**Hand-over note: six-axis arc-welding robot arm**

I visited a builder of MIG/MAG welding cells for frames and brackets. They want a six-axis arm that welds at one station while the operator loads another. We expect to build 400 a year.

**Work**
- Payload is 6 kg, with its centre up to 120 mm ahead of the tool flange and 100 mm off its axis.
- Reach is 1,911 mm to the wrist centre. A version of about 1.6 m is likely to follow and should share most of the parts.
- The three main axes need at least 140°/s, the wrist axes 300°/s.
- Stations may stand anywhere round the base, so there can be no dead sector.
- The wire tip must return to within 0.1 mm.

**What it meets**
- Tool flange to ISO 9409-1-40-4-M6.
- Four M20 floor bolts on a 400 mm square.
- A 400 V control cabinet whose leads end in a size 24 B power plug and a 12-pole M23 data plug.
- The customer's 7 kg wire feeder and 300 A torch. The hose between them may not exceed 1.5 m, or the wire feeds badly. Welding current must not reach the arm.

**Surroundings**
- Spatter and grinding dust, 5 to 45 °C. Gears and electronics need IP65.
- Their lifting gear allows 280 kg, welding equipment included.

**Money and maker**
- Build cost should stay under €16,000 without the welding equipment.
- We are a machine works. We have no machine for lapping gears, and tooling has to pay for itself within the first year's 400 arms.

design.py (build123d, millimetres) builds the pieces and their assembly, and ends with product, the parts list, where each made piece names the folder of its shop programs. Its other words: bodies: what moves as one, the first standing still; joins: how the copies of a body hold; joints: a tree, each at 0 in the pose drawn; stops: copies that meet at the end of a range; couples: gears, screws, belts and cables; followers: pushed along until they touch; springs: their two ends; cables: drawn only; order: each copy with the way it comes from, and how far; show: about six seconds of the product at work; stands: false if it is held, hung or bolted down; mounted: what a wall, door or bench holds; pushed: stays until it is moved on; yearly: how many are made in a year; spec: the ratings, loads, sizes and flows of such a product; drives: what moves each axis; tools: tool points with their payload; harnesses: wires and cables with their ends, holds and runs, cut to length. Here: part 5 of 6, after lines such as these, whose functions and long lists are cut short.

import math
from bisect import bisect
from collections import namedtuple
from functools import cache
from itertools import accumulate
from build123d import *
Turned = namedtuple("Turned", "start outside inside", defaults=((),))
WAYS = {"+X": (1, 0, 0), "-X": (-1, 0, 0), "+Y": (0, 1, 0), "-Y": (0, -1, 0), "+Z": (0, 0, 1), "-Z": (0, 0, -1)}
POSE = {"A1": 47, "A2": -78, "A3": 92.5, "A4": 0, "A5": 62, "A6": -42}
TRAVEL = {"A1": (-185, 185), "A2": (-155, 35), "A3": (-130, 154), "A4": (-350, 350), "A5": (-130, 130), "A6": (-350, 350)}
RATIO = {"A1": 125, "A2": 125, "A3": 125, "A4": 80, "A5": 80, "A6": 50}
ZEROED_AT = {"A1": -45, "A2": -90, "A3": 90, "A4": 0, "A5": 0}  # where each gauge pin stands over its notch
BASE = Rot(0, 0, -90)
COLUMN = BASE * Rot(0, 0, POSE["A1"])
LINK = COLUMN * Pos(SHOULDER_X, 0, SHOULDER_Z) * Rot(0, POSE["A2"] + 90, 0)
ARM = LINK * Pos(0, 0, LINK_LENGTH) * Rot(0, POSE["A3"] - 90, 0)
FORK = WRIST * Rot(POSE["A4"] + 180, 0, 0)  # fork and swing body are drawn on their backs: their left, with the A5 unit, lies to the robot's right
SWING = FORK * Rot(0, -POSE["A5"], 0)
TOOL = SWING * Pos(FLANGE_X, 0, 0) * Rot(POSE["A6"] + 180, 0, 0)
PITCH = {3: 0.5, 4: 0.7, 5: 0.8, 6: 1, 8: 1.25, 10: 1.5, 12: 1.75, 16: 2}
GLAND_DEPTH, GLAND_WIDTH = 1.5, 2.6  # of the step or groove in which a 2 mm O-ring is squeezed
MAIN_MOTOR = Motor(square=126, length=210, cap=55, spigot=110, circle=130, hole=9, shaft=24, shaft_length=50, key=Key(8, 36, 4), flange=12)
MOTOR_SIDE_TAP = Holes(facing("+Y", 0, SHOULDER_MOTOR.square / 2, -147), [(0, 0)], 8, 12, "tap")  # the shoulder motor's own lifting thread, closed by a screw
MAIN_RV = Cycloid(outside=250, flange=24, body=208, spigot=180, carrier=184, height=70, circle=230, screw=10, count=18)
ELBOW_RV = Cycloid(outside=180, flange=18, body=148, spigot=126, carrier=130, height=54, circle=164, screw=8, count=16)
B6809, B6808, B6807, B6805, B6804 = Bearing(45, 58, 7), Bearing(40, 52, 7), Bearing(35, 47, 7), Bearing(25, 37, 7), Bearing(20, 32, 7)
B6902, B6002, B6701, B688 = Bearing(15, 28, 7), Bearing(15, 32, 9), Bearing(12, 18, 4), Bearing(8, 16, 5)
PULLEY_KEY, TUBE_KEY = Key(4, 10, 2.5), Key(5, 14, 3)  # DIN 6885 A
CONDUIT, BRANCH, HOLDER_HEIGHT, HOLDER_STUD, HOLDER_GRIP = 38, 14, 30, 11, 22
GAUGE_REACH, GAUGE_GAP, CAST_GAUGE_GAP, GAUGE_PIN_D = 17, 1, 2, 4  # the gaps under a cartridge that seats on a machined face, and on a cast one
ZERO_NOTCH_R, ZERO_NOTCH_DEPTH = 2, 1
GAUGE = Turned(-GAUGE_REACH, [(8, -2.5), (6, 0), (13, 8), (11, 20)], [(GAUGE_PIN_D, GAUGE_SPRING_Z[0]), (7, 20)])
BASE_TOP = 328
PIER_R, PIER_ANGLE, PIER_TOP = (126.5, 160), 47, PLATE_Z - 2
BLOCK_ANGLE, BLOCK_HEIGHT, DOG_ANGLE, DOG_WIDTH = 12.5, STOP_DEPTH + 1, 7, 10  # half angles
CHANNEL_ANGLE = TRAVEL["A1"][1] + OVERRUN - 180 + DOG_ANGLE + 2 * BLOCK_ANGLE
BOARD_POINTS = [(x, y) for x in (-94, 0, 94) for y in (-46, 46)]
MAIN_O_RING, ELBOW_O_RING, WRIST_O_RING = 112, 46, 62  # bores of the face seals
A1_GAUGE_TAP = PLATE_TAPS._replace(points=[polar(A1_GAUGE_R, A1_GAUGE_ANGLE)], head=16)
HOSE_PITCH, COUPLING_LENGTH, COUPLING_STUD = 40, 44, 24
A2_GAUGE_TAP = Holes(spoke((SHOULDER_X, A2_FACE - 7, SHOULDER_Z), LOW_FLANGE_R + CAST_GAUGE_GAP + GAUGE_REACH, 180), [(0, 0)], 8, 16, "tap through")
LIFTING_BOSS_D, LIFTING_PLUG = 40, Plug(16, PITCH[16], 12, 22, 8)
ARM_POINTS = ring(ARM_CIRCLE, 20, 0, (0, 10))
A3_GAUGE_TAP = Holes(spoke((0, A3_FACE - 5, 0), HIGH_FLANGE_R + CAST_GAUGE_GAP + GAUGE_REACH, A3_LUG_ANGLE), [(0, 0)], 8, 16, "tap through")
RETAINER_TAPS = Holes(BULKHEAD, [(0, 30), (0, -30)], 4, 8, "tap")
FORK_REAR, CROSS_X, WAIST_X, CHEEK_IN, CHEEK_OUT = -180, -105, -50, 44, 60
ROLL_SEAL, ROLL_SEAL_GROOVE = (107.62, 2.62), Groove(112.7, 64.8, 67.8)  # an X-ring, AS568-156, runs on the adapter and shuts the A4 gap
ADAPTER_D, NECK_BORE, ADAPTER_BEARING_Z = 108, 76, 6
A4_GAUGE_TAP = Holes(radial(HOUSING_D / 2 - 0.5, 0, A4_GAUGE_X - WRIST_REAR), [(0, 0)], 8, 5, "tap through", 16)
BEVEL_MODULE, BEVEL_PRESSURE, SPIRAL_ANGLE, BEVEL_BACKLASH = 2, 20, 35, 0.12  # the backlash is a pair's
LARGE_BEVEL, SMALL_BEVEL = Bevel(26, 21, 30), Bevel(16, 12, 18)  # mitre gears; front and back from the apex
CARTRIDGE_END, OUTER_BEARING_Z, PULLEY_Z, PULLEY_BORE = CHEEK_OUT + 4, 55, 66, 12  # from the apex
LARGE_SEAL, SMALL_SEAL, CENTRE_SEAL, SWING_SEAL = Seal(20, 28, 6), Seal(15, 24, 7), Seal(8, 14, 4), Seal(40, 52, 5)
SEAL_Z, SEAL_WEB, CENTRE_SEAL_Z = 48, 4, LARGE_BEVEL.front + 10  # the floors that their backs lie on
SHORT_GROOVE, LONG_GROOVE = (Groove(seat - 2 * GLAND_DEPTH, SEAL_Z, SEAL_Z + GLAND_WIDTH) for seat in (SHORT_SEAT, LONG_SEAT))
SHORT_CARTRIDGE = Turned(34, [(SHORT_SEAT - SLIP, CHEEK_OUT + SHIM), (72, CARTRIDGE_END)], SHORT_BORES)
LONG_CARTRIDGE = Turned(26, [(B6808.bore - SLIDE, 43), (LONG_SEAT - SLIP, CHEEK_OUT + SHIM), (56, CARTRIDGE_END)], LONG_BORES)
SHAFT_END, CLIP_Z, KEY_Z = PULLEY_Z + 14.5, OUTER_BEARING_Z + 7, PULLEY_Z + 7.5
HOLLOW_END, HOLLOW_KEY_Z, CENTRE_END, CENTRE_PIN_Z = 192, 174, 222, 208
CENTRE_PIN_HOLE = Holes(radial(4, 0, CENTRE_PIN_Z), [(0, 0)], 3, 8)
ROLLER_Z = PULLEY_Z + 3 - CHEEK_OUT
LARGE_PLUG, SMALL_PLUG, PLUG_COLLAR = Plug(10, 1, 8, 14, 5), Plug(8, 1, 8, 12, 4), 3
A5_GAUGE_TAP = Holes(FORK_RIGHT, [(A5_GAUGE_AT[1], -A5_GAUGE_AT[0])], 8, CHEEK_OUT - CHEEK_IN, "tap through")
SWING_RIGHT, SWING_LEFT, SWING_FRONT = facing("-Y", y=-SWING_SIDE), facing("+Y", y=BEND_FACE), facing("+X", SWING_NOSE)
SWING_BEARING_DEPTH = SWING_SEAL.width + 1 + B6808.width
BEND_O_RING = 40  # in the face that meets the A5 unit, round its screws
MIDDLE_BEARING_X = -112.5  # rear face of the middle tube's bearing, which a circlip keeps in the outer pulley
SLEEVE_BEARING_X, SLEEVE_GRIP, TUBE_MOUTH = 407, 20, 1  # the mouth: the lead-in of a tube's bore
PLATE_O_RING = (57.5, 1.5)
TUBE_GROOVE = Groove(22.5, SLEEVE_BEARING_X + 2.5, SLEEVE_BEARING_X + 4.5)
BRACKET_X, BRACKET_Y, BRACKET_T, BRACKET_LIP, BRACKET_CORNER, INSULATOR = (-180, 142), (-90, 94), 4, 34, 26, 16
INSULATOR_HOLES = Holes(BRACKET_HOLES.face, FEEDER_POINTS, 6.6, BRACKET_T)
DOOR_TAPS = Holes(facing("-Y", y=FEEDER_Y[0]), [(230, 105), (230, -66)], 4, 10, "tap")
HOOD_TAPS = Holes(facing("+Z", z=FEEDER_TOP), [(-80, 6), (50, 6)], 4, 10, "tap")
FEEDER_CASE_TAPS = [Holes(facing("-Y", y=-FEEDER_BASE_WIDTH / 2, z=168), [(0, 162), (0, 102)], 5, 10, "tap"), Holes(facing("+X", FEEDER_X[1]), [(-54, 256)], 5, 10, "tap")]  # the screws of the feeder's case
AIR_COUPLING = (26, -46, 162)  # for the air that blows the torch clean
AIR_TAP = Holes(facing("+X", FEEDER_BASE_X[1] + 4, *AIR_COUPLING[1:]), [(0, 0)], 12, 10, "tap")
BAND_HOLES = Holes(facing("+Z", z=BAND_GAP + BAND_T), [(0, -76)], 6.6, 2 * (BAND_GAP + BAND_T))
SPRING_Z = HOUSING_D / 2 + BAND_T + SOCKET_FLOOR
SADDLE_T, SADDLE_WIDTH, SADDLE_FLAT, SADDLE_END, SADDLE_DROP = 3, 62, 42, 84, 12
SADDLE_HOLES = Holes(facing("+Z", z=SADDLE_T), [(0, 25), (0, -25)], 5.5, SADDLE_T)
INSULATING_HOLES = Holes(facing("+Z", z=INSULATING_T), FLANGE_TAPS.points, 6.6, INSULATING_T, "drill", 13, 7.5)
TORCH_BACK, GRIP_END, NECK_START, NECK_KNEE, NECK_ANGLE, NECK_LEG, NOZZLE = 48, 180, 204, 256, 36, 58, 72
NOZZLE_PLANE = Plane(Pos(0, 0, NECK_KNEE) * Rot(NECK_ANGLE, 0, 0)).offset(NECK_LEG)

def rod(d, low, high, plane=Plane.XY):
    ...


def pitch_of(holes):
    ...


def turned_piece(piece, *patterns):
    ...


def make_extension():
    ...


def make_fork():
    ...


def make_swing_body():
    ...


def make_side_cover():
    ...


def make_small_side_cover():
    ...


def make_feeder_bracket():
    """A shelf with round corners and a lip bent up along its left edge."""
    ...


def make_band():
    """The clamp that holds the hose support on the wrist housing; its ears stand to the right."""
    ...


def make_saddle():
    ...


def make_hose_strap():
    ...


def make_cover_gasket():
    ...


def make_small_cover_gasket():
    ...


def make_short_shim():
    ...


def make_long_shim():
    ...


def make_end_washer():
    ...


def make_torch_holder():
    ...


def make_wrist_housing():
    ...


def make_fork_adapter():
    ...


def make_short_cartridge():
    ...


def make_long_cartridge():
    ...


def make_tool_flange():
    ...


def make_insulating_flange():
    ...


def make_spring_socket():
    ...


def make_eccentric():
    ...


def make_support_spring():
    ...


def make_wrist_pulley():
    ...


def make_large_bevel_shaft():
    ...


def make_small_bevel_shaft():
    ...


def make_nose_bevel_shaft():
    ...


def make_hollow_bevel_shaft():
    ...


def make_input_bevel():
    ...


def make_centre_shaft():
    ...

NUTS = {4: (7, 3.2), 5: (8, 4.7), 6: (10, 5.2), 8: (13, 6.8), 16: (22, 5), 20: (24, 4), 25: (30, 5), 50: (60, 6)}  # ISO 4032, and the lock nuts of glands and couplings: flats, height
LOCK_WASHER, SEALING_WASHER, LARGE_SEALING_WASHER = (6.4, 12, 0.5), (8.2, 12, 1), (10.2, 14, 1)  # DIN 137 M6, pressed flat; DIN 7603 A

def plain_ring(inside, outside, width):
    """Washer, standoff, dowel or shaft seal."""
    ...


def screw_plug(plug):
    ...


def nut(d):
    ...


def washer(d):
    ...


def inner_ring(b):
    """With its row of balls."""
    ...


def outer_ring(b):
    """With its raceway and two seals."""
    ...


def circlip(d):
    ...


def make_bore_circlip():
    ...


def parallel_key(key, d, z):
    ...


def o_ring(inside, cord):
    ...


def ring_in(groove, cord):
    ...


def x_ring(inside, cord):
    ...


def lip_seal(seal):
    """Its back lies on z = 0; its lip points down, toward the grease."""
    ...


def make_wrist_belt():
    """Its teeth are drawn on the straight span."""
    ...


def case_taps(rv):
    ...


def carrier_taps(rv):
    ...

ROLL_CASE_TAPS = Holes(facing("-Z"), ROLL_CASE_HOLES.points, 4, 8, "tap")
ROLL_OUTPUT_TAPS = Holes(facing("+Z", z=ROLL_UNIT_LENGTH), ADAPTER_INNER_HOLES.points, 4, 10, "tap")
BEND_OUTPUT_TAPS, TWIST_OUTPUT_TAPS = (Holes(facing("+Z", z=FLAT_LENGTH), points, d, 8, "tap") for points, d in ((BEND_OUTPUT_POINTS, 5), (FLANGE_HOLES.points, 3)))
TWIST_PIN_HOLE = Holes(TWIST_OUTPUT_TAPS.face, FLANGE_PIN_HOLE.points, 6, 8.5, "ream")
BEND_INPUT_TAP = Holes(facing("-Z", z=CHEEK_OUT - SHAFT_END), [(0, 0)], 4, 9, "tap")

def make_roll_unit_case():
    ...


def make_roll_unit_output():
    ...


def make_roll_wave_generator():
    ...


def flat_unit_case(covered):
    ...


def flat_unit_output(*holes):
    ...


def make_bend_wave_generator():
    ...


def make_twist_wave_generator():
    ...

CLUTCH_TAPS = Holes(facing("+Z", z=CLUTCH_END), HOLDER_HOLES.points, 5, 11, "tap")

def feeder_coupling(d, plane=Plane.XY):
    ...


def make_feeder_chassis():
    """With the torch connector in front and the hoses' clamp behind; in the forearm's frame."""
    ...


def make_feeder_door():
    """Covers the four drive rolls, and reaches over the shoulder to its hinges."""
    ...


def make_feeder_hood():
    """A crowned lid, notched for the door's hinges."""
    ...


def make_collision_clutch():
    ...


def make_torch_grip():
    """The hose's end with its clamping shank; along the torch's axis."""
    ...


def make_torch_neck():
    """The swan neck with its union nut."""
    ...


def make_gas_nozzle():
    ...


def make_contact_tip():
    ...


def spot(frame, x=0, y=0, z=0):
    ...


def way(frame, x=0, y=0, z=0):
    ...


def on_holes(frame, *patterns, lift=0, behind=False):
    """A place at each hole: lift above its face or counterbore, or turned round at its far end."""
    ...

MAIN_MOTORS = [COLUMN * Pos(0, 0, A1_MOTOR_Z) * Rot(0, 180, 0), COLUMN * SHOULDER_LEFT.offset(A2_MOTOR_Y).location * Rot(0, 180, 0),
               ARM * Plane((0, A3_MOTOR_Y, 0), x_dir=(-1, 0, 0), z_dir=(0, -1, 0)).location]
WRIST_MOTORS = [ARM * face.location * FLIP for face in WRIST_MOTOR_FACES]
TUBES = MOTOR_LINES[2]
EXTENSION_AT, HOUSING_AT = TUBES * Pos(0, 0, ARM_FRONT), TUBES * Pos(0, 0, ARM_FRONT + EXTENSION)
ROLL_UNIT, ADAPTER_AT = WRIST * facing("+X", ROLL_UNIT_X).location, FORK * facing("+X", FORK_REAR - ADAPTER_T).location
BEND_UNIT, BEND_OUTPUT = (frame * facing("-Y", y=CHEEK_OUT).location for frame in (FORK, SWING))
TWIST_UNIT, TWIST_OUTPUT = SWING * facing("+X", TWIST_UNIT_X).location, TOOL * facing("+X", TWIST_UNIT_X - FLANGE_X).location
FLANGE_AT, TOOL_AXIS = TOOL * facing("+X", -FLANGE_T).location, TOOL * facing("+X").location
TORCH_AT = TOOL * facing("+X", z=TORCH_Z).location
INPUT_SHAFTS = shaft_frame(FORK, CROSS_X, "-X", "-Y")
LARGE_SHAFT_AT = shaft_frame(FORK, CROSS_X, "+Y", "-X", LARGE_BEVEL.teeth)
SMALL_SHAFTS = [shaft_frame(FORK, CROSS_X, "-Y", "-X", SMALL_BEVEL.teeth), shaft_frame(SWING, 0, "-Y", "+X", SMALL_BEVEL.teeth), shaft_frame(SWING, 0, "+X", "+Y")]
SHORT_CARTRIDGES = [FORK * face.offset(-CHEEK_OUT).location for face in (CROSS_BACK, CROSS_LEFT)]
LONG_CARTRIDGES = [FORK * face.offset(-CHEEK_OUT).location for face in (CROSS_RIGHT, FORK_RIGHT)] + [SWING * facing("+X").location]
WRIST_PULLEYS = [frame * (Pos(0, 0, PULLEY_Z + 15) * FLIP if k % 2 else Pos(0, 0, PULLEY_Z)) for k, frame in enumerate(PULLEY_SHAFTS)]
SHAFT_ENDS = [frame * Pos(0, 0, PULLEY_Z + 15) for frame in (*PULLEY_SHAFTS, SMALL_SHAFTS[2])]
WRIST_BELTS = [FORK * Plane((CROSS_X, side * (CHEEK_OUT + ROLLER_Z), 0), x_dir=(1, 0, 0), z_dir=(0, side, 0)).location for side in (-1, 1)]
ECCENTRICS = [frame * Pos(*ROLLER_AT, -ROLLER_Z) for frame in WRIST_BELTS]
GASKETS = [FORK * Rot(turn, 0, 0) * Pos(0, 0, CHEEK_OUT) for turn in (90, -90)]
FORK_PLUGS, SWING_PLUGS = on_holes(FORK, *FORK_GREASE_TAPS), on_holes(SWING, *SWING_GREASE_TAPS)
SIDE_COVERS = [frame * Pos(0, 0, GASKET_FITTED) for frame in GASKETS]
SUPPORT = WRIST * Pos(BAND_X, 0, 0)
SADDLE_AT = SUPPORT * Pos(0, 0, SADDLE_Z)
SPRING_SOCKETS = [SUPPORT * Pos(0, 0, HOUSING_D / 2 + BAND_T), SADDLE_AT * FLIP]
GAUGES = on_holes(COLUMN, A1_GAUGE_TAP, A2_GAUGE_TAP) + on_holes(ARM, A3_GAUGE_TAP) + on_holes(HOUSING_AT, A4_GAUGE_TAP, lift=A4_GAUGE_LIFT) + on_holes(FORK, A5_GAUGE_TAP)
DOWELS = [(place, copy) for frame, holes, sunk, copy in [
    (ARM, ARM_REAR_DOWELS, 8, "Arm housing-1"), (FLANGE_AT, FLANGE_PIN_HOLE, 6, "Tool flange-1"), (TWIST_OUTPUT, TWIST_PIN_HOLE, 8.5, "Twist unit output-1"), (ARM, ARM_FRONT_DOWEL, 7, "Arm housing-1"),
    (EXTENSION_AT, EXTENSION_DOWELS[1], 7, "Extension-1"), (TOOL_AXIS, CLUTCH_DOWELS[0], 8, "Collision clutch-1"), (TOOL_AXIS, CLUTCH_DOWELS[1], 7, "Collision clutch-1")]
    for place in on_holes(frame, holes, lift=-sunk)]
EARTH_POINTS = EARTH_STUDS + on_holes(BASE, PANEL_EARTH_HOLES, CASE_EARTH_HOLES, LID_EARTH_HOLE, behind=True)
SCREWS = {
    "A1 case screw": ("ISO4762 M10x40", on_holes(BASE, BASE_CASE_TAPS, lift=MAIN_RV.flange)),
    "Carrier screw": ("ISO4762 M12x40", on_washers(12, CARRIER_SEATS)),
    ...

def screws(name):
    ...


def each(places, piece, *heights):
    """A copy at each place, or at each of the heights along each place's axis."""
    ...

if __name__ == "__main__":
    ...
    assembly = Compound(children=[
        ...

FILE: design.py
        *each([TUBES], inner_ring(B6805), MIDDLE_BEARING_X, SLEEVE_BEARING_X),  # Middle tube bearing inner
        TUBES * Pos(0, 0, MIDDLE_BEARING_X) * make_bore_circlip(),  # Bore circlip-1
        EXTENSION_AT * make_extension(),  # Extension-1
        HOUSING_AT * make_wrist_housing(),  # Wrist housing-1
        HOUSING_AT * Pos(0, 0, sum(ROLL_SEAL_GROOVE[1:]) / 2) * x_ring(*ROLL_SEAL),  # Roll seal-1
        *each(on_holes(HOUSING_AT, A4_GAUGE_TAP), nut(8)),  # Gauge nut
        ROLL_UNIT * make_roll_unit_case(),  # Roll unit case-1
        ROLL_UNIT * Rot(0, 0, POSE["A4"]) * make_roll_unit_output(),  # Roll unit output-1
        ROLL_UNIT * make_roll_wave_generator(),  # Roll wave generator-1
        ADAPTER_AT * make_fork_adapter(),  # Fork adapter-1
        ADAPTER_AT * Pos(0, 0, ADAPTER_BEARING_Z) * outer_ring(B6804),  # Adapter bearing outer-1
        ADAPTER_AT * Pos(0, 0, ADAPTER_BEARING_Z) * inner_ring(B6804),  # Adapter bearing inner-1
        FORK * make_fork(),  # Fork-1
        *each(FORK_PLUGS, plain_ring(*LARGE_SEALING_WASHER)),  # Large sealing washer
        *each(FORK_PLUGS, screw_plug(LARGE_PLUG), LARGE_SEALING_WASHER[2]),  # Large grease plug
        *each(SHORT_CARTRIDGES, make_short_cartridge()),  # Short cartridge
        *each(LONG_CARTRIDGES, make_long_cartridge()),  # Long cartridge
        *each(SHORT_CARTRIDGES, make_short_shim(), CHEEK_OUT),  # Short shim
        *each(LONG_CARTRIDGES, make_long_shim(), CHEEK_OUT),  # Long shim
        *each(SHORT_CARTRIDGES, ring_in(SHORT_GROOVE, 2)),  # Short cartridge O-ring
        *each(LONG_CARTRIDGES, ring_in(LONG_GROOVE, 2)),  # Long cartridge O-ring
        *each(SHORT_CARTRIDGES, lip_seal(LARGE_SEAL), SEAL_Z),  # Large shaft seal
        *each(LONG_CARTRIDGES, lip_seal(SMALL_SEAL), SEAL_Z),  # Small shaft seal
        INPUT_SHAFTS * Pos(0, 0, CENTRE_SEAL_Z) * lip_seal(CENTRE_SEAL),  # Centre shaft seal-1
        *each(SHORT_CARTRIDGES, outer_ring(B6804), SHORT_CARTRIDGE.start, OUTER_BEARING_Z),  # Large bearing outer
        *each(SHORT_CARTRIDGES, inner_ring(B6804), SHORT_CARTRIDGE.start, OUTER_BEARING_Z),  # Large bearing inner
        *each(LONG_CARTRIDGES, outer_ring(B6902), LONG_CARTRIDGE.start, OUTER_BEARING_Z),  # Small bearing outer
        *each(LONG_CARTRIDGES, inner_ring(B6902), LONG_CARTRIDGE.start, OUTER_BEARING_Z),  # Small bearing inner
        *each([INPUT_SHAFTS], outer_ring(B688), LARGE_BEVEL.front, HOLLOW_END - B688.width),  # Centre bearing outer
        *each([INPUT_SHAFTS], inner_ring(B688), LARGE_BEVEL.front, HOLLOW_END - B688.width),  # Centre bearing inner
        INPUT_SHAFTS * make_hollow_bevel_shaft(),  # Hollow bevel shaft-1
        INPUT_SHAFTS * parallel_key(TUBE_KEY, B6804.bore, HOLLOW_KEY_Z),  # Tube key-1
        INPUT_SHAFTS * make_centre_shaft(),  # Centre shaft-1
        INPUT_SHAFTS * make_input_bevel(),  # Input bevel-1
        INPUT_SHAFTS * Pos(0, 0, HOLLOW_END) * circlip(B688.bore),  # Centre circlip-1
        *each(on_holes(INPUT_SHAFTS, CENTRE_PIN_HOLE, lift=-11), plain_ring(0, 3, 14)),  # Drive pin
        LARGE_SHAFT_AT * make_large_bevel_shaft(),  # Large bevel shaft-1
        *each(SMALL_SHAFTS[:2], make_small_bevel_shaft()),  # Small bevel shaft
        SMALL_SHAFTS[2] * make_nose_bevel_shaft(),  # Nose bevel shaft-1
        *each(SHORT_CARTRIDGES, circlip(B6804.bore), CLIP_Z),  # Large circlip
        *each(LONG_CARTRIDGES, circlip(B6902.bore), CLIP_Z),  # Small circlip
        *each([*SMALL_SHAFTS, LARGE_SHAFT_AT], parallel_key(PULLEY_KEY, PULLEY_BORE, KEY_Z)),  # Pulley key
        *each(WRIST_PULLEYS, make_wrist_pulley()),  # Wrist pulley
        *each(SHAFT_ENDS + on_holes(ARM, RETAINER_TAPS), make_end_washer()),  # End washer
        *each(WRIST_BELTS, make_wrist_belt()),  # Wrist belt
        *each(ECCENTRICS, make_eccentric()),  # Eccentric
        *each(ECCENTRICS, outer_ring(B6002), ROLLER_Z),  # Tension bearing outer
        *each(ECCENTRICS, inner_ring(B6002), ROLLER_Z),  # Tension bearing inner
        *each(ECCENTRICS, circlip(B6002.bore), ROLLER_Z + B6002.width),  # Tension circlip
        BEND_UNIT * flat_unit_case(True),  # Bend unit case-1
        BEND_OUTPUT * flat_unit_output(BEND_OUTPUT_TAPS),  # Bend unit output-1
        BEND_UNIT * make_bend_wave_generator(),  # Bend wave generator-1
        GASKETS[0] * make_small_cover_gasket(),  # Small cover gasket-1
        GASKETS[1] * make_cover_gasket(),  # Cover gasket-1
        SIDE_COVERS[0] * make_small_side_cover(),  # Small side cover-1
        SIDE_COVERS[1] * make_side_cover(),  # Side cover-1
        SWING * make_swing_body(),  # Swing body-1
        SWING * SWING_RIGHT.offset(-SWING_BEARING_DEPTH).location * outer_ring(B6808),  # Swing bearing outer-1
        SWING * SWING_RIGHT.offset(-SWING_BEARING_DEPTH).location * inner_ring(B6808),  # Swing bearing inner-1
        SWING * SWING_RIGHT.location * lip_seal(SWING_SEAL),  # Swing shaft seal-1
        SWING * SWING_LEFT.offset(-GLAND_DEPTH / 2).location * o_ring(BEND_O_RING, 2),  # Swing O-ring-1
        *each(SWING_PLUGS, screw_plug(SMALL_PLUG), SEALING_WASHER[2]),  # Small grease plug
        TWIST_UNIT * flat_unit_case(False),  # Twist unit case-1
        TWIST_OUTPUT * flat_unit_output(TWIST_OUTPUT_TAPS, TWIST_PIN_HOLE),  # Twist unit output-1
        TWIST_UNIT * make_twist_wave_generator(),  # Twist wave generator-1
        FLANGE_AT * make_tool_flange(),  # Tool flange-1
        ARM * make_feeder_bracket(),  # Feeder bracket-1
        *each(on_holes(ARM, INSULATOR_HOLES), turned_piece(Turned(-HOLDER_STUD, [(6, 0), (22, INSULATOR)], [(0, INSULATOR - 9), (6, INSULATOR)]))),  # Insulator
        *each(on_holes(ARM, INSULATOR_HOLES, behind=True), nut(6)),  # Insulator nut
        ARM * make_feeder_chassis(),  # Feeder chassis-1
        ARM * make_feeder_door(),  # Feeder door-1
        ARM * make_feeder_hood(),  # Feeder hood-1
        ARM * AIR_TAP.face.location * (feeder_coupling(AIR_COUPLING[0]) + rod(AIR_TAP.d, -9, 0)),  # Feeder air coupling-1
        SUPPORT * make_band(),  # Band-1
        *each(on_holes(SUPPORT, BAND_HOLES, behind=True), nut(6)),  # Band nut
        *each(SPRING_SOCKETS, make_spring_socket()),  # Spring socket
        SUPPORT * Pos(0, 0, SPRING_Z) * make_support_spring(),  # Support spring-1
        SADDLE_AT * make_saddle(),  # Saddle-1
        SADDLE_AT * Pos(0, 0, SADDLE_T) * make_hose_strap(),  # Hose strap-1
        *each(on_holes(SADDLE_AT, SADDLE_HOLES, behind=True), nut(5)),  # Strap nut
        TOOL_AXIS * make_insulating_flange(),  # Insulating flange-1
        *each(on_holes(TOOL_AXIS, INSULATING_HOLES), washer(6)),  # Tool washer
        TOOL_AXIS * make_collision_clutch(),  # Collision clutch-1
        TOOL * make_torch_holder(),  # Torch holder-1
        TORCH_AT * make_torch_grip(),  # Torch grip-1
        TORCH_AT * make_torch_neck(),  # Torch neck-1

        TORCH_AT * NOZZLE_PLANE.location * make_gas_nozzle(),  # Gas nozzle-1
        TORCH_AT * NOZZLE_PLANE.location * make_contact_tip(),  # Contact tip-1
        *screws("A1 case screw"),  # A1 case screw
        *screws("Carrier screw"),  # Carrier screw
        *screws("Main motor screw"),  # Main motor screw
        *screws("Main gear screw"),  # Main gear screw
        *screws("Elbow gear screw"),  # Elbow gear screw
        *screws("Shoulder screw"),  # Shoulder screw
        *screws("Elbow screw"),  # Elbow screw
        *screws("Elbow carrier screw"),  # Elbow carrier screw
        *screws("Buffer screw"),  # Buffer screw
        *screws("Large oil plug"),  # Large oil plug
        *screws("Small oil plug"),  # Small oil plug
        *screws("Drum screw"),  # Drum screw
        *screws("Seam screw"),  # Seam screw
        *screws("Box screw"),  # Box screw
        *screws("Lid screw"),  # Lid screw
        *screws("Socket screw"),  # Socket screw
        *screws("Earth screw"),  # Earth screw
        *screws("Earth stud"),  # Earth stud
        *screws("Board screw"),  # Board screw
        *screws("Slot cover screw"),  # Slot cover screw
        *screws("Supply screw"),  # Supply screw
        *screws("Tunnel screw"),  # Tunnel screw
        *screws("Jacket stud"),  # Jacket stud
        *screws("Retainer screw"),  # Retainer screw
        *screws("Motor plate screw"),  # Motor plate screw
        *screws("Wrist motor screw"),  # Wrist motor screw
        *screws("Pulley set screw"),  # Pulley set screw
        *screws("Extension screw"),  # Extension screw
        *screws("Wrist screw"),  # Wrist screw
        *screws("Roll case screw"),  # Roll case screw
        *screws("Roll output screw"),  # Roll output screw
        *screws("Fork screw"),  # Fork screw
        *screws("Cartridge screw"),  # Cartridge screw
        *screws("Shaft end screw"),  # Shaft end screw
        *screws("Flat unit screw"),  # Flat unit screw
        *screws("Swing screw"),  # Swing screw
        *screws("Flange screw"),  # Flange screw
        *screws("Eccentric screw"),  # Eccentric screw
        *screws("Cover screw"),  # Cover screw
        *screws("Bracket screw"),  # Bracket screw
        *screws("Feeder screw"),  # Feeder screw
        *screws("Feeder cover screw"),  # Feeder cover screw
        *screws("Feeder case screw"),  # Feeder case screw
        *screws("Motor side screw"),  # Motor side screw
        *screws("Band screw"),  # Band screw
        *screws("Spring set screw"),  # Spring set screw
        *screws("Strap screw"),  # Strap screw
        *screws("Tool screw"),  # Tool screw
        *screws("Clutch screw"),  # Clutch screw
        *screws("Holder screw"),  # Holder screw
        *screws("Clamp screw"),  # Clamp screw
        *screws("Shoulder back screw"),  # Shoulder back screw
        *screws("Elbow back screw"),  # Elbow back screw
        *screws("Small buffer screw"),  # Small buffer screw
        *screws("Dog screw"),  # Dog screw
        *screws("Panel screw"),  # Panel screw
        *screws("Tube set screw"),  # Tube set screw
        *screws("Jack screw"),  # Jack screw
        *screws("Belt cover screw"),  # Belt cover screw
    ])


# ================================================================ the product
def n(name, *numbers):
    """Names of copies: those numbered, all of a set of screws, or the only one."""
    return [f"{name}-{k}" for k in numbers or range(1, len(SCREWS[name][1]) + 1 if name in SCREWS else 2)]


def span(name, first, last):
    return n(name, *range(first, last + 1))


def named(*names):
    return [copy for name in names for copy in n(name)]


def threads(*patterns):
    return [{"male": False, "d": h.d, "pitch": pitch_of(h), "from": spot(h.face.location, *p), "to": spot(h.face.location, *p, -h.depth)} for h in patterns for p in h.points]


def stud(d, start, end, pitch=None, male=True, on=Plane.XY):
    return [{"male": male, "d": d, "pitch": pitch or PITCH[d], "from": spot(on.location, z=start), "to": spot(on.location, z=end)}]


def plug_thread(plug):
    return stud(plug.d, 0, -plug.length, plug.pitch)


ORANGE, BLACK = "#f47a16 paint", "black paint"
CAST, ALLOY, MILD, SHEET, STAINLESS = "aluminium A356", "aluminium 6061-T6", "mild steel S235", "steel DC01", "stainless steel 304"
GEAR_STEEL = "case-hardening steel 16MnCr5"
MADE = {
    "Base": ("ductile iron", ORANGE),
    **dict.fromkeys(["Column", "Link arm", "Arm housing", "Extension", "Fork", "Swing body", "Side cover"], (CAST, ORANGE)),
    **dict.fromkeys(["Left drum", "Right drum", "Seam strap", "Connector panel", "Box front", "Box lid"], (SHEET, BLACK)),
    **dict.fromkeys(["Fork adapter", "Short cartridge", "Long cartridge", "Torch holder"], (ALLOY, "aluminium")),
    **dict.fromkeys(["Wrist pulley", "Long motor pulley", "Short motor pulley"], ("aluminium 7075-T6", "aluminium")),
    **dict.fromkeys(["Outer pulley", "Middle pulley", "Coupling", "Centre shaft"], ("steel C45", "steel")), "Stop dog": ("alloy steel 42CrMo4", "steel"),
    **dict.fromkeys(["Outer tube", "Middle tube", "Inner tube"], ("structural steel S355", "steel")),
    **dict.fromkeys(["Hollow bevel shaft", "Large bevel shaft", "Small bevel shaft", "Input bevel"], (GEAR_STEEL, "steel")),
    "Band": (STAINLESS, "stainless steel"), "Spring socket": (STAINLESS, "black paint"), **dict.fromkeys(["Saddle", "Hose strap", "End washer"], (STAINLESS, "stainless steel")),
    "Motor plate": (ALLOY, ORANGE), "Wrist housing": (CAST, ORANGE), "Slot cover": ("structural steel S355", ORANGE), "Feeder bracket": (MILD, BLACK), "Jacket": ("fabric", "black fabric"),
    "Stop block": ("alloy steel 42CrMo4", "steel"), "Buffer": ("TPU", "black plastic"), "Steady bush": (ALLOY, "aluminium"),
    "Gauge cartridge": ("stainless steel 303", "stainless steel"), "Tool flange": ("steel C45", "blackened steel"), "Cover gasket": ("rubber NBR", "black rubber"),
    "Insulating flange": ("phenolic laminate", "#d8d4c8 plastic"), "Support spring": ("spring steel", "dark grey paint"), "Resolver board": ("FR4", "green plastic"),
    **dict.fromkeys(["Eccentric", "Tube sleeve"], ("steel C45", "steel")), "Extension tube": ("structural steel S355", "steel"), "Bearing plate": (ALLOY, "aluminium"),
    **dict.fromkeys(["Elbow buffer", "Wrist buffer"], ("TPU", "black plastic")), "Stop buffer": ("aluminium 3003-H14", "aluminium"),
    **dict.fromkeys(["Gauge pin", "Gauge cap"], ("stainless steel 303", "stainless steel")), "Gauge spring": ("stainless spring steel 301", "stainless steel"),
    **dict.fromkeys(["Lid gasket", "Panel gasket", "Belt gasket"], ("foam", "black rubber")), "Box frame": (SHEET, BLACK), "Belt cover": (SHEET, ORANGE),
    **dict.fromkeys(["Short shim", "Long shim"], (STAINLESS, "stainless steel")), "Nose bevel shaft": (GEAR_STEEL, "steel"),
    "Small side cover": (CAST, ORANGE), "Small cover gasket": ("rubber NBR", "black rubber"), "Supply bracket": (MILD, BLACK),
}
MAIN_SERVO = "AC servomotor 400 V 2.2 kW 6.4 Nm 3300 rpm, 8.5 Nm at standstill, with 24 V brake, resolver and thermistor; M23 socket 1 U, 2 PE, 3 W, 4 V, A and B brake"
SHOULDER_SERVO = "AC servomotor 400 V 3.1 kW 9 Nm 3300 rpm, 11.5 Nm at standstill, with 24 V brake, resolver and thermistor; M23 socket 1 U, 2 PE, 3 W, 4 V, A and B brake"
WRIST_SERVO = "AC servomotor 400 V 0.7 kW 1.1 Nm 6000 rpm with 24 V brake, resolver and thermistor; M17 socket 1 U, 2 V, 3 W, PE, 4 and 5 brake"
MAIN_REDUCER, ELBOW_REDUCER = "cycloidal reducer 125:1 1100 Nm with main bearings", "cycloidal reducer 125:1 410 Nm with main bearings"
ROLL_REDUCER = "sealed hollow-shaft strain wave reducer size 20, 80:1, with crossed-roller bearing"
BEND_REDUCER = "sealed flat strain wave reducer size 20, 80:1, with input shaft and crossed-roller bearing"
TWIST_REDUCER = "flat strain wave reducer size 20, 50:1, with sealed crossed-roller bearing"
FEEDER = "four-roll robot wire feeder 42 V"
SHAFT_THREAD = stud(8, MAIN_MOTOR.shaft_length, MAIN_MOTOR.shaft_length - 20, male=False)
# name: what is ordered, finish, grams, threads
BOUGHT = {
    "Main motor": (MAIN_SERVO, BLACK, 7400), "Main rotor": (MAIN_SERVO, "steel", 2500, SHAFT_THREAD), "Main brake": (MAIN_SERVO, "steel", 900), "Main resolver": (MAIN_SERVO, "copper", 200),
    "Shoulder motor": (SHOULDER_SERVO, BLACK, 8700, threads(MOTOR_SIDE_TAP)), "Shoulder rotor": (SHOULDER_SERVO, "steel", 2900, SHAFT_THREAD), "Shoulder brake": (SHOULDER_SERVO, "steel", 1000), "Shoulder resolver": (SHOULDER_SERVO, "copper", 200),
    "Wrist motor": (WRIST_SERVO, BLACK, 2000), "Wrist rotor": (WRIST_SERVO, "steel", 600), "Wrist brake": (WRIST_SERVO, "steel", 300), "Wrist resolver": (WRIST_SERVO, "copper", 100),
    "Main reducer case": (MAIN_REDUCER, "blackened steel", 7000, threads(case_taps(MAIN_RV))), "Main reducer carrier": (MAIN_REDUCER, "steel", 9200, threads(carrier_taps(MAIN_RV))),
    "Main reducer bearing": (MAIN_REDUCER, "chrome", 600), "Main input gear": (MAIN_REDUCER, "steel", 400),
    "Elbow reducer case": (ELBOW_REDUCER, "blackened steel", 3000, threads(case_taps(ELBOW_RV))), "Elbow reducer carrier": (ELBOW_REDUCER, "steel", 3200, threads(carrier_taps(ELBOW_RV))),
    "Elbow reducer bearing": (ELBOW_REDUCER, "chrome", 400), "Elbow input gear": (ELBOW_REDUCER, "steel", 750),
    "Roll unit case": (ROLL_REDUCER, "steel", 650, threads(ROLL_CASE_TAPS)), "Roll unit output": (ROLL_REDUCER, "steel", 450, threads(ROLL_OUTPUT_TAPS)), "Roll wave generator": (ROLL_REDUCER, "steel", 280),
    "Bend unit case": (BEND_REDUCER, "steel", 340), "Bend unit output": (BEND_REDUCER, "steel", 240, threads(BEND_OUTPUT_TAPS)), "Bend wave generator": (BEND_REDUCER, "steel", 110, threads(BEND_INPUT_TAP)),
    "Twist unit case": (TWIST_REDUCER, ORANGE, 290), "Twist unit output": (TWIST_REDUCER, "steel", 240, threads(TWIST_OUTPUT_TAPS)), "Twist wave generator": (TWIST_REDUCER, "steel", 80),
    **{f"{name} bearing {part}": (f"sealed ball bearing {number}, {b.bore} x {b.outside} x {b.width}", "steel") for part in ("outer", "inner") for name, number, b in (
        ("Large", "61804 C3", B6804), ("Small", "61902 C3", B6902), ("Centre", "688 C3", B688), ("Middle tube", "61805 C3", B6805), ("Outer tube", "61807 C3", B6807), ("Swing", "61808 C3", B6808),
        ("Sleeve", "61809 C3", B6809), ("Adapter", 61804, B6804), ("Steady", 61701, B6701), ("Tension", 6002, B6002))},
    **{f"{name} washer": (f"ISO7089 M{d}", "zinc steel") for name, d in (("Wrist motor", 5), ("Buffer", 6), ("Tool", 6), ("Carrier", 12))},
    **{f"{name} nut": (f"ISO4032 M{d}", "zinc steel") for name, d in (("Socket", 4), ("Strap", 5), ("Earth", 6), ("Insulator", 6), ("Band", 6), ("Holder", 8), ("Jack", 5), ("Gauge", 8))},
    "Earth washer": ("DIN137 M6", "zinc steel"), "Sealing washer": ("copper sealing washer DIN 7603 A 8 x 12 x 1", "copper"), "Bore circlip": ("spiral retaining ring for a 37 bore, 0.8 thick", "blackened steel"),
    "Arm belt": ("toothed belt HTD 340-5M-09", "black rubber", 13), "Wrist belt": ("toothed belt HTD 340-5M-09", "black rubber", 13),
    "Large circlip": ("circlip DIN 471 20 x 1.2", "blackened steel"), "Small circlip": ("circlip DIN 471 15 x 1", "blackened steel"), "Centre circlip": ("circlip DIN 471 8 x 0.8", "blackened steel"),
    "Tension circlip": ("circlip DIN 471 15 x 1", "blackened steel"), "Seam washer": ("penny washer 3.2 x 12 x 1.5", "zinc steel"),
    "Pulley key": ("parallel key DIN 6885 A 4 x 4 x 10", "steel"), "Tube key": ("parallel key DIN 6885 A 5 x 5 x 14", "steel"),
    "Coupling pin": ("spring pin ISO 8752 3 x 22", "steel"), "Drive pin": ("spring pin ISO 8752 3 x 14", "steel"), "Dowel": ("ISO2338 6x14", "steel"),
    "Main reducer O-ring": ("ORING 176.8x2", "black rubber"), "Elbow reducer O-ring": ("ORING 122.8x2", "black rubber"), "Motor O-ring": (f"ORING {MAIN_O_RING}x2", "black rubber"),
    "Carrier O-ring": (f"ORING {MAIN_O_RING}x2", "black rubber"), "Wrist motor O-ring": (f"ORING {WRIST_O_RING}x2", "black rubber"), "Elbow carrier O-ring": (f"ORING {ELBOW_O_RING}x2", "black rubber"), "Steady O-ring": ("ORING 17.5x1.5", "black rubber"),
    "Elbow shaft seal": ("radial shaft seal 30 x 42 x 7 NBR", "black rubber", 10), "Standoff": ("STANDOFF M3x10", "zinc steel"), "Clinch nut": ("CLINCH M4", "zinc steel"),
    **{f"{name} shaft seal": (f"radial shaft seal {s.bore} x {s.outside} x {s.width} FKM with dust lip, for 0.5 bar", "black rubber", grams)
       for name, s, grams in (("Large", LARGE_SEAL, 4), ("Small", SMALL_SEAL, 4), ("Centre", CENTRE_SEAL, 1), ("Swing", SWING_SEAL, 9))},
    "Short cartridge O-ring": (f"ORING {SHORT_GROOVE.root:g}x2", "black rubber"), "Long cartridge O-ring": (f"ORING {LONG_GROOVE.root:g}x2", "black rubber"),
    "Swing O-ring": (f"ORING {BEND_O_RING}x2", "black rubber"), "Tube O-ring": (f"ORING {TUBE_GROOVE.root}x1.5", "black rubber"), "Roll seal": ("X-ring AS568-156, 107.62 x 2.62, NBR", "black rubber", 2),
    "Plate O-ring": ("ORING {}x{}".format(*PLATE_O_RING), "black rubber"),
    "Large grease plug": ("screw plug DIN 908 M10 x 1", "zinc steel", 7, plug_thread(LARGE_PLUG)), "Small grease plug": ("screw plug DIN 908 M8 x 1", "zinc steel", 5, plug_thread(SMALL_PLUG)),
    "Large sealing washer": ("copper sealing washer DIN 7603 A 10 x 14 x 1", "copper"), "Eyebolt plug": ("polyamide screw plug M16", "black plastic", 4, plug_thread(LIFTING_PLUG)),
    "Motor socket": ("heavy-duty bulkhead connector 24 B, six screened 6-pole modules with screen clamps, 500 V 16 A", "grey paint", 350),
    "Data socket": ("M23 panel socket, 12-pole", "nickel", 60, stud(20, 0, -10, 1.5)), "Data socket nut": ("lock nut M20 x 1.5", "nickel", 6, stud(20, 4, 0, 1.5, False)),
    "Conduit gland": ("sealed conduit gland M50, nickel-plated brass", "nickel", 190, stud(50, 0, -12, 1.5)), "Gland nut": ("lock nut M50 x 1.5", "nickel", 55, stud(50, 6, 0, 1.5, False)),
    "Conduit holder": ("hinged steel conduit clamp 38 with M8 stud", "blackened steel", 65, stud(8, 0, -HOLDER_STUD)),
    "Hose coupling": ("bulkhead coupling M25x1.5 for a welding supply hose, with its plug", "black plastic", 140, stud(25, 0, -COUPLING_STUD, 1.5)),
    "Wire coupling": ("insulated bulkhead quick coupling M16x1.5 for a wire conduit, with its plug", "black plastic", 40, stud(16, 0, -COUPLING_STUD, 1.5)),
    **{f"{name} coupling nut": (f"lock nut M{d} x 1.5", "nickel", grams, stud(d, 0, NUTS[d][1], 1.5, False)) for name, d, grams in (("Hose", 25, 14), ("Wire", 16, 9))},
    "Cable holder": ("hinged conduit clamp 14 with M8 stud", "black plastic", 15, stud(8, 0, -HOLDER_STUD)),
    "Arm holder": ("hinged conduit clamp 38 with M8 stud", "black plastic", 30, stud(8, 0, -HOLDER_STUD)),
    "Tunnel holder": ("hinged conduit clamp 38 with brass M6 insert", "black plastic", 30, stud(6, 0, 10, male=False)),
    "Insulator": ("standoff insulator 22 x 16, M6", "#8a2a1e plastic", 18, stud(6, 0, -HOLDER_STUD) + stud(6, INSULATOR, INSULATOR - 9, male=False)),
    "Feeder chassis": (FEEDER, "black plastic", 6400, threads(DOOR_TAPS, HOOD_TAPS, AIR_TAP, *FEEDER_CASE_TAPS)), "Feeder door": (FEEDER, "#8f8f88 plastic", 350), "Feeder hood": (FEEDER, "#d8281e plastic", 250),
    "Feeder air coupling": ("compressed-air quick coupling M12", "#d8281e plastic", 15, stud(AIR_TAP.d, 0, -9)),
    "Collision clutch": ("magnetic torch collision clutch with 24 V switch", "aluminium", 700, threads(CLUTCH_TAPS)),
    "Torch grip": ("machine end of a MIG/MAG robot hose pack, 300 A", "black plastic", 600, stud(20, GRIP_END, GRIP_END + 10, 1.5)),
    "Torch neck": ("MIG/MAG torch neck, 36 degrees, 300 A", "black plastic", 320,
                   stud(20, GRIP_END, GRIP_END + 11, 1.5, False) + stud(16, 0, 12, 1.5, on=NOZZLE_PLANE) + stud(8, 34, 24, male=False, on=NOZZLE_PLANE)),
    "Gas nozzle": ("gas nozzle 14 x 72", "nickel", 80, stud(16, 0, 12, 1.5, False)), "Contact tip": ("contact tip M8 for 1.0 wire", "copper", 25, stud(8, 34, 26)),
}
PIECES = {name: {"folder": name.lower().replace(" ", "_"), "material": material, "finish": finish} for name, (material, finish) in MADE.items()}
PIECES |= {name: dict(zip(("bought", "finish", "grams", "threads"), entry)) for name, entry in BOUGHT.items()}
PIECES |= {name: {"bought": standard, "finish": "blackened steel" if standard.startswith("ISO4762") else "zinc steel"} for name, (standard, _) in SCREWS.items()}
for name, planned in {"Gauge cartridge": stud(8, -2.5, GAUGE.start), "Column": threads(A1_GAUGE_TAP, A2_GAUGE_TAP), "Arm housing": threads(A3_GAUGE_TAP),
                      "Wrist housing": threads(A4_GAUGE_TAP), "Fork": threads(A5_GAUGE_TAP)}.items():
    PIECES[name]["threads"] = planned
for name in ("Large circlip", "Small circlip", "Centre circlip", "Tension circlip", "Bore circlip"):
    PIECES[name]["flexible"] = True
for name, (ordered, finish, *_) in BOUGHT.items():
    if finish == "black rubber":
        PIECES[name]["material"] = "rubber CR" if "belt" in name else "rubber FKM" if "FKM" in ordered else "rubber NBR"
MOTORS = {"A1": ("Main", 1), "A2": ("Shoulder", 1), "A3": ("Main", 2), "A4": ("Wrist", 1), "A5": ("Wrist", 2), "A6": ("Wrist", 3)}
# for each gauge: the body that carries it, and the piece with the notch
ZEROING = {"A1": ("column", "Base-1"), "A2": ("column", "Link arm-1"), "A3": ("forearm", "Link arm-1"), "A4": ("forearm", "Fork adapter-1"), "A5": ("fork", "Swing body-1")}


def motor(axis, *parts):
    """Copies of an axis's motor: those named, or the parts that stand still."""
    size, k = MOTORS[axis]
    return [f"{size} {part}-{k}" for part in parts or ("motor", "brake", "resolver")]


def gauge(*numbers):
    return [copy for part in ("cartridge", "spring", "cap") for copy in n(f"Gauge {part}", *numbers)]


def earth_point(k):
    return [f"Earth stud-{k}", f"Earth washer-{k}", *n("Earth nut", 2 * k - 1, 2 * k)]


BODIES = {
    "base": n("Base"),
    "stop block": [*n("Stop block", 1, 2), "Stop buffer-1"],
    "column": [*named("Column", "Eyebolt plug", "Motor side screw", "Stop dog", "Dog screw", "Slot cover", "Slot cover screw", "Supply bracket", "Supply screw", "Wire coupling", "Wire coupling nut", "Carrier screw"), *n("Main reducer carrier", 1, 2), *motor("A1"), *motor("A2"),
               *n("Motor O-ring", 1, 2), *span("Main motor screw", 1, 8), "Conduit holder-2", *n("Arm holder", 1, 2), *n("Cable holder", 1, 2), *n("Hose coupling", 1, 2, 3), *n("Hose coupling nut", 1, 2, 3),
               *span("Carrier washer", 1, 16), *n("Carrier O-ring", 1, 2), *gauge(1, 2), "Large oil plug-2", *earth_point(2)],
    "link arm": [*named("Link arm", "Jacket", "Jacket stud", "Tunnel screw", "Shoulder screw", "Shoulder back screw", "Elbow screw", "Elbow back screw", "Elbow reducer case", "Elbow reducer O-ring", "Buffer screw"),
                 *n("Buffer", 1, 2), *n("Buffer washer", 1, 2), *n("Elbow buffer", 1, 2), *n("Small buffer screw", 1, 2), *span("Small oil plug", 1, 4), *earth_point(4),
                 *n("Tunnel holder", 1, 2), "Main reducer case-2", "Main reducer O-ring-2", *n("Main reducer bearing", 3, 4), *n("Elbow reducer bearing", 1, 2)],
    "forearm": [*named("Arm housing", "Elbow reducer carrier", "Elbow carrier screw", "Elbow shaft seal", "Motor plate", "Motor plate screw", "Wrist motor screw", "Retainer screw",
                       "Outer tube bearing outer", "Extension", "Extension screw", "Wrist housing", "Roll seal", "Wrist screw", "Roll unit case", "Roll case screw", "Feeder bracket", "Bracket screw",
                       "Feeder chassis", "Feeder door", "Feeder hood", "Feeder air coupling", "Feeder screw", "Feeder cover screw", "Feeder case screw", "Band screw", "Support spring", "Spring set screw", "Saddle", "Hose strap", "Strap screw"),
                *motor("A3"), *motor("A4"), *motor("A5"), *motor("A6"), "Motor O-ring-3", *span("Main motor screw", 9, 12), *n("Arm holder", 3, 4),
                *named("Bearing plate", "Plate O-ring", "Sleeve bearing outer", "Belt gasket", "Belt cover", "Belt cover screw", "Jack screw", "Gauge nut"), *n("Jack nut", 1, 2),
                *gauge(3, 4), *n("Dowel", 1, 2, 5, 6), *n("Arm belt", 1, 2), *span("Insulator", 1, 4),
                *named("Band", "Band nut", "Elbow carrier O-ring"), *n("Spring socket", 1, 2), *n("End washer", 6, 7), *span("Wrist motor washer", 1, 12), *n("Wrist motor O-ring", 1, 2),
                *span("Insulator nut", 1, 4), *n("Strap nut", 1, 2), "Holder nut-1", *earth_point(3)],
    "fork": [*named("Fork", "Fork adapter", "Roll unit output", "Roll output screw", "Fork screw", "Bend unit case", "Cover screw", "Swing bearing inner", "Adapter bearing outer", "Eccentric screw"),
             *n("Short cartridge", 1, 2), *n("Long cartridge", 1, 2), *span("Cartridge screw", 1, 16), *span("Large bearing outer", 1, 4), *span("Small bearing outer", 1, 4),
             *n("Short shim", 1, 2), *n("Long shim", 1, 2), *gauge(5), "Wrist buffer-1", "Small buffer screw-3",
             *(copy for name in ("Large grease plug", "Large sealing washer", "Large shaft seal", "Small shaft seal", "Short cartridge O-ring", "Long cartridge O-ring") for copy in n(name, 1, 2)),
             *n("Eccentric", 1, 2), *n("Tension bearing inner", 1, 2), *n("Tension circlip", 1, 2), *span("Flat unit screw", 1, 12), *n("Wrist belt", 1, 2), *named("Cover gasket", "Small cover gasket", "Side cover", "Small side cover")],
    "swing": [*named("Swing body", "Bend unit output", "Swing screw", "Swing bearing outer", "Twist unit case"), "Long cartridge-3", *span("Cartridge screw", 17, 20),
              "Long shim-3", "Long cartridge O-ring-3", "Small shaft seal-3", *named("Swing shaft seal", "Swing O-ring"), *n("Small grease plug", 1, 2), *n("Sealing washer", 2, 3),
              *n("Small bearing outer", 5, 6), *span("Flat unit screw", 13, 24)],
    "flange": [*named("Tool flange", "Twist unit output", "Flange screw", "Insulating flange", "Tool screw", "Collision clutch", "Clutch screw", "Torch holder", "Holder screw",
                      "Clamp screw", "Torch grip", "Torch neck", "Gas nozzle", "Contact tip"), *n("Dowel", 3, 4, 7, 8, 9, 10), *span("Tool washer", 1, 4)],
    "A1 rotor": ["Main rotor-1", "Main input gear-1", "Main gear screw-1"],
    "A2 rotor": ["Shoulder rotor-1", "Main input gear-2", "Main gear screw-2"],
    "A3 rotor": ["Main rotor-2", "Elbow input gear-1", "Sealing washer-1", "Elbow gear screw-1"],
    "A4 rotor": ["Wrist rotor-1", "Long motor pulley-1", "Pulley set screw-1"],
    "A5 rotor": ["Wrist rotor-2", "Short motor pulley-1", "Pulley set screw-2"],
    "A4 tube": [*named("Outer tube", "Tube sleeve", "Extension tube", "Outer pulley", "Outer tube bearing inner", "Sleeve bearing inner", "Bore circlip", "Roll wave generator"),
                *n("Middle tube bearing outer", 1, 2), *n("Tube set screw", 1, 2)],
    "A5 tube": [*named("Middle tube", "Middle pulley", "Tube O-ring", "Hollow bevel shaft", "Centre shaft seal", "Tube key", "Large circlip", "Adapter bearing inner"), *n("Tube set screw", 3, 4),
                *(copy for name in ("Middle tube bearing inner", "Steady bush", "Steady O-ring", "Steady bearing outer", "Large bearing inner", "Centre bearing outer") for copy in n(name, 1, 2))],
    "A6 rotor": ["Wrist rotor-3", *named("Coupling", "Coupling pin", "Inner tube", "Centre shaft", "Input bevel", "Centre circlip", "Drive pin"), "Tube set screw-5",
                 *n("Steady bearing inner", 1, 2), *n("Centre bearing inner", 1, 2)],
    "A5 cross shaft": ["Large bevel shaft-1", "Large circlip-2", *n("Large bearing inner", 3, 4), "Pulley key-4", "Wrist pulley-3", "End washer-3", "Shaft end screw-3"],
    "A5 wave": ["Bend wave generator-1", "Wrist pulley-4", "End washer-4", "Shaft end screw-4"],
    **{name: [f"{part}-{k}" for part in ("Small bevel shaft", "Small circlip", "Pulley key", "Wrist pulley", "End washer", "Shaft end screw")] + n("Small bearing inner", 2 * k - 1, 2 * k)
       for name, k in (("A6 cross shaft", 1), ("A6 middle shaft", 2))},
    "A6 wave": ["Nose bevel shaft-1", "Small circlip-3", "Pulley key-3", "Twist wave generator-1", "End washer-5", "Shaft end screw-5", *n("Small bearing inner", 5, 6)],
    "A6 roller": ["Tension bearing outer-1"], "A5 roller": ["Tension bearing outer-2"],
    **{f"{axis} gauge pin": n("Gauge pin", k) for k, axis in enumerate(ZEROING, 1)},
}
A6_SHAFTS = [*n("Small bevel shaft", 1, 2), "Nose bevel shaft-1"]
JOINS = [
    ["Seam strap-1", "Left drum-1", "weld"], ["Seam strap-2", "Right drum-1", "weld"],  # spot welds
    ["Spring socket-1", "Band-1", "weld"], ["Spring socket-2", "Saddle-1", "weld"],  # TIG, all round the foot
    ["Box frame-1", "Box front-1", "weld"],  # TIG, tight all along
    ["Band-1", "Wrist housing-1", "clamp"], ["Torch holder-1", "Torch grip-1", "clamp"],
    *([a, b, "glue"] for a, b in [  # retaining compound
        ("Adapter bearing outer-1", "Fork adapter-1"),
        *((f"Steady bearing outer-{k}", f"Steady bush-{k}") for k in (1, 2)), *((f"Steady bearing inner-{k}", "Inner tube-1") for k in (1, 2))]),
    *([a, b, "press"] for a, b in [
        *((copy, "Box frame-1") for copy in span("Clinch nut", 1, 20)),
        ("Outer tube bearing inner-1", "Outer tube-1"), ("Middle tube bearing inner-1", "Middle tube-1"), ("Sleeve bearing inner-1", "Tube sleeve-1"),
        ("Tube sleeve-1", "Outer tube-1"), ("Tube sleeve-1", "Extension tube-1"), ("Bearing plate-1", "Arm housing-1"), ("Elbow shaft seal-1", "Arm housing-1"),
        *((f"Dowel-{k}", copy) for k, (_, copy) in enumerate(DOWELS, 1)), *((f"Gauge cap-{k}", f"Gauge cartridge-{k}") for k in range(1, 6)), *((f"Stop block-{k}", "Stop buffer-1") for k in (1, 2)),
        *((f"Steady O-ring-{k}", "Middle tube-1") for k in (1, 2)), ("Tube O-ring-1", "Middle tube bearing inner-2"), ("Plate O-ring-1", "Sleeve bearing outer-1"),  # the O-rings grip by their squeeze
        ("Coupling pin-1", "Coupling-1"), ("Coupling pin-1", "Inner tube-1"), ("Drive pin-1", "Centre shaft-1"), ("Input bevel-1", "Centre shaft-1"),
        ("Tube key-1", "Hollow bevel shaft-1"), ("Pulley key-4", "Large bevel shaft-1"), ("Swing bearing outer-1", "Swing body-1"),
        ("Centre shaft seal-1", "Hollow bevel shaft-1"), ("Swing shaft seal-1", "Swing body-1"),
        *((f"Large shaft seal-{k}", f"Short cartridge-{k}") for k in (1, 2)), *((f"Small shaft seal-{k}", f"Long cartridge-{k}") for k in (1, 2, 3)),
        *((f"Pulley key-{k}", shaft) for k, shaft in enumerate(A6_SHAFTS, 1)), *((copy, "Connector panel-1") for copy in span("Standoff", 1, len(BOARD_POINTS))),
        *((f"Large bearing inner-{k}", f"{'Hollow' if k < 3 else 'Large'} bevel shaft-1") for k in range(1, 5)), *((f"Small bearing inner-{k}", A6_SHAFTS[(k - 1) // 2]) for k in range(1, 7)),
        *((f"Centre bearing outer-{k}", "Hollow bevel shaft-1") for k in (1, 2))]),
]


def hinge(name, on, moves, frame, axis):
    joint = {"name": name, "type": "hinge", "on": on, "moves": moves, "at": spot(frame), "axis": way(frame, *WAYS[axis])}
    return joint | ({"range": [limit - POSE[name] for limit in TRAVEL[name]]} if name in TRAVEL else {})


def gauge_stroke(axis):
    return (CAST_GAUGE_GAP if ZEROING[axis][1] == "Link arm-1" else GAUGE_GAP) + ZERO_NOTCH_DEPTH


JOINTS = [
    hinge("A1", "base", "column", COLUMN * Pos(0, 0, BASE_TOP), "+Z"), hinge("A2", "column", "link arm", LINK, "+Y"), hinge("A3", "link arm", "forearm", ARM, "+Y"),
    hinge("A4", "forearm", "fork", FORK, "+X"), hinge("A5", "fork", "swing", SWING, "-Y"), hinge("A6", "swing", "flange", TOOL, "+X"),
    hinge("sliding stop", "base", "stop block", BASE * Pos(0, 0, PIER_TOP), "+Z") | {"range": [BLOCK_ANGLE - CHANNEL_ANGLE, CHANNEL_ANGLE - BLOCK_ANGLE]},
    *(hinge(name, on, name, frame, axis) for name, on, frame, axis in [
        ("A1 rotor", "column", MAIN_MOTORS[0], "-Z"), ("A2 rotor", "column", MAIN_MOTORS[1], "-Z"), ("A3 rotor", "forearm", MAIN_MOTORS[2], "-Z"),
        ("A4 rotor", "forearm", WRIST_MOTORS[0], "+Z"), ("A5 rotor", "forearm", WRIST_MOTORS[1], "+Z"), ("A6 rotor", "fork", WRIST_MOTORS[2], "+Z"),
        ("A4 tube", "forearm", TUBES, "+Z"), ("A5 tube", "fork", INPUT_SHAFTS, "-Z"), ("A5 cross shaft", "fork", LARGE_SHAFT_AT, "+Z"), ("A5 wave", "fork", FORK, "-Y"),
        ("A6 cross shaft", "fork", SMALL_SHAFTS[0], "+Z"), ("A6 middle shaft", "swing", SMALL_SHAFTS[1], "+Z"), ("A6 wave", "swing", SMALL_SHAFTS[2], "+Z"),
        ("A6 roller", "fork", ECCENTRICS[0], "+Z"), ("A5 roller", "fork", ECCENTRICS[1], "+Z")]),
    *({"name": f"{axis} gauge", "type": "slide", "on": on, "moves": f"{axis} gauge pin", "at": spot(frame), "axis": way(frame, z=-1), "range": [0, gauge_stroke(axis)],
       "after": {axis: ZEROED_AT[axis] - POSE[axis]}} for (axis, (on, _)), frame in zip(ZEROING.items(), GAUGES)),
]
COUPLES = [
    *({"follows": follows, "drive": drive, "ratio": sign * RATIO[drive], "between": between, "unit": True} for follows, drive, sign, between in [
        ("A1 rotor", "A1", 1, ["Main input gear-1", "Main reducer carrier-1"]), ("A2 rotor", "A2", -1, ["Main input gear-2", "Main reducer case-2"]),
        ("A3 rotor", "A3", 1, named("Elbow input gear", "Elbow reducer carrier")), ("A4 tube", "A4", -1, named("Roll wave generator", "Roll unit output")),
        ("A5 wave", "A5", -1, named("Bend wave generator", "Bend unit output")), ("A6 wave", "A6", -1, named("Twist wave generator", "Twist unit output"))]),
    {"follows": "A4 rotor", "drive": "A4 tube", "between": named("Long motor pulley", "Outer pulley"), "belt": "Arm belt-1"},
    {"follows": "A5 cross shaft", "drive": "A5 wave", "between": n("Wrist pulley", 3, 4), "belt": "Wrist belt-2"},
    {"follows": "A5 tube", "drive": "A5 cross shaft", "ratio": 1, "between": named("Hollow bevel shaft", "Large bevel shaft")},
    {"follows": "A5 rotor", "drive": "A5 tube", "between": named("Short motor pulley", "Middle pulley"), "belt": "Arm belt-2"},
    {"follows": "A6 middle shaft", "drive": "A6 wave", "ratio": -1, "between": A6_SHAFTS[1:]},
    {"follows": "A6 cross shaft", "drive": "A6 middle shaft", "between": n("Wrist pulley", 1, 2), "belt": "Wrist belt-1"},
    {"follows": "A6 rotor", "drive": "A6 cross shaft", "ratio": 1, "between": named("Input bevel", "Small bevel shaft")},
    {"follows": "A6 roller", "drive": "A6 middle shaft", "between": ["Tension bearing outer-1", "Wrist pulley-2"], "belt": "Wrist belt-1", "crossed": True},  # it runs on the belt's back
    {"follows": "A5 roller", "drive": "A5 wave", "between": ["Tension bearing outer-2", "Wrist pulley-4"], "belt": "Wrist belt-2", "crossed": True},  # it runs on the belt's back
]


# ---------------------------------------------------------------- order of assembly
def put(copies, frame, axis="+Z", travel=60):
    return {"put": [copies] if isinstance(copies, str) else copies, "from": way(frame, *WAYS[axis]), "travel": travel}


def drive_in(name, first=1, last=None, travel=None):
    """Screws of one set that go in the same way."""
    standard, places = SCREWS[name]
    return put(span(name, first, last or len(places)), places[first - 1], "+Z", travel or int(standard.split("x")[1]) + 2)


def one_by_one(name, first=1, last=None, travel=None):
    return [drive_in(name, k, k, travel) for k in range(first, (last or len(SCREWS[name][1])) + 1)]


def round_the_tube(name, length, under=None):
    """Flange screws of the forearm, brought in from the side. under: the one that slides in under the hose support, ahead of its neighbours."""
    sides = {copy: way(ARM, y=1) if copy == under else way(TUBES, u, -w) for copy, (u, w) in zip(n(name), ARM_POINTS)}
    return [{"put": [copy], "path": [[(length + 1) * v for v in way(TUBES, z=1)], [80 * v for v in sides[copy]]]} for copy in sorted(sides, key=lambda copy: copy != under)]


def group(name, first, *steps):
    return {"group": name, "steps": [{"put": [first] if isinstance(first, str) else first}, *steps]}


def bearing(name, k=1):
    return [f"{name} bearing outer-{k}", f"{name} bearing inner-{k}"]


def whole_motor(axis):
    return motor(axis) + motor(axis, "rotor")


def main_motor_steps(k, gear, *gear_screw):
    frame = MAIN_MOTORS[k - 1]
    return [group(f"A{k} motor", whole_motor(f"A{k}"), put(gear, frame), *gear_screw, put(f"Motor O-ring-{k}", frame, "+Z", 180)),
            put(f"@A{k} motor", frame, "-Z", 420), drive_in("Main motor screw", 4 * k - 3, 4 * k)]


def gauge_steps(k):
    frame = GAUGES[k - 1]
    return [group(f"gauge {k}", f"Gauge cartridge-{k}", *(put(f"Gauge {part}-{k}", frame) for part in ("spring", "pin", "cap")), *[put("Gauge nut-1", frame, "-Z")] * (k == 4)),
            put(f"@gauge {k}", frame, "+Z", GAUGE_REACH + 2)]


def cartridge(name, size, k, frame, shaft, *steps):
    """A bevel shaft takes its first bearing, slides with it into its cartridge and, on a fitting sleeve, through the seal, and takes the second; each is pressed by its inner ring."""
    length = "Short" if size == "Large" else "Long"
    return [group(f"{name} case", f"{length} cartridge-{k}", *(put(f"{part}-{k}", frame, "-Z") for part in (f"{size} shaft seal", f"{length} shim", f"{length} cartridge O-ring"))),
            group(name, shaft, put(bearing(size, 2 * k - 1), frame, "+Z", 170), put(f"@{name} case", frame, "+Z", 170), put(bearing(size, 2 * k), frame, "+Z", 170),
                  put(f"{size} circlip-{k}", frame, "+Z", 170), *steps)]


def into_mesh(name, frame, gear, travel=60):
    """As a cartridge slides home, its bevel turns along the spiral of its mate's teeth."""
    return {"put": [name], "path": [[move * v for v in way(frame, z=1)] for move in (3 * BEVEL_MODULE, travel)], "lead": 11.5 * gear.teeth * gear.hand, "at": spot(frame)}


def plug_steps(plug, washers, places):
    return [put(copy, place, "+Z", 20) for k, (ring_copy, place) in enumerate(zip(washers, places), 1) for copy in (ring_copy, f"{plug}-{k}")]


def earth_stud(k):
    return [drive_in("Earth stud", k, k), put(f"Earth nut-{2 * k - 1}", EARTH_POINTS[k - 1], "+Z", 20)]


def earth_terminals(*numbers):
    """Washer and nut over each one's ring terminal."""
    return [put(copy, EARTH_POINTS[k - 1], "+Z", 20) for k in numbers for copy in (f"Earth washer-{k}", f"Earth nut-{2 * k}")]
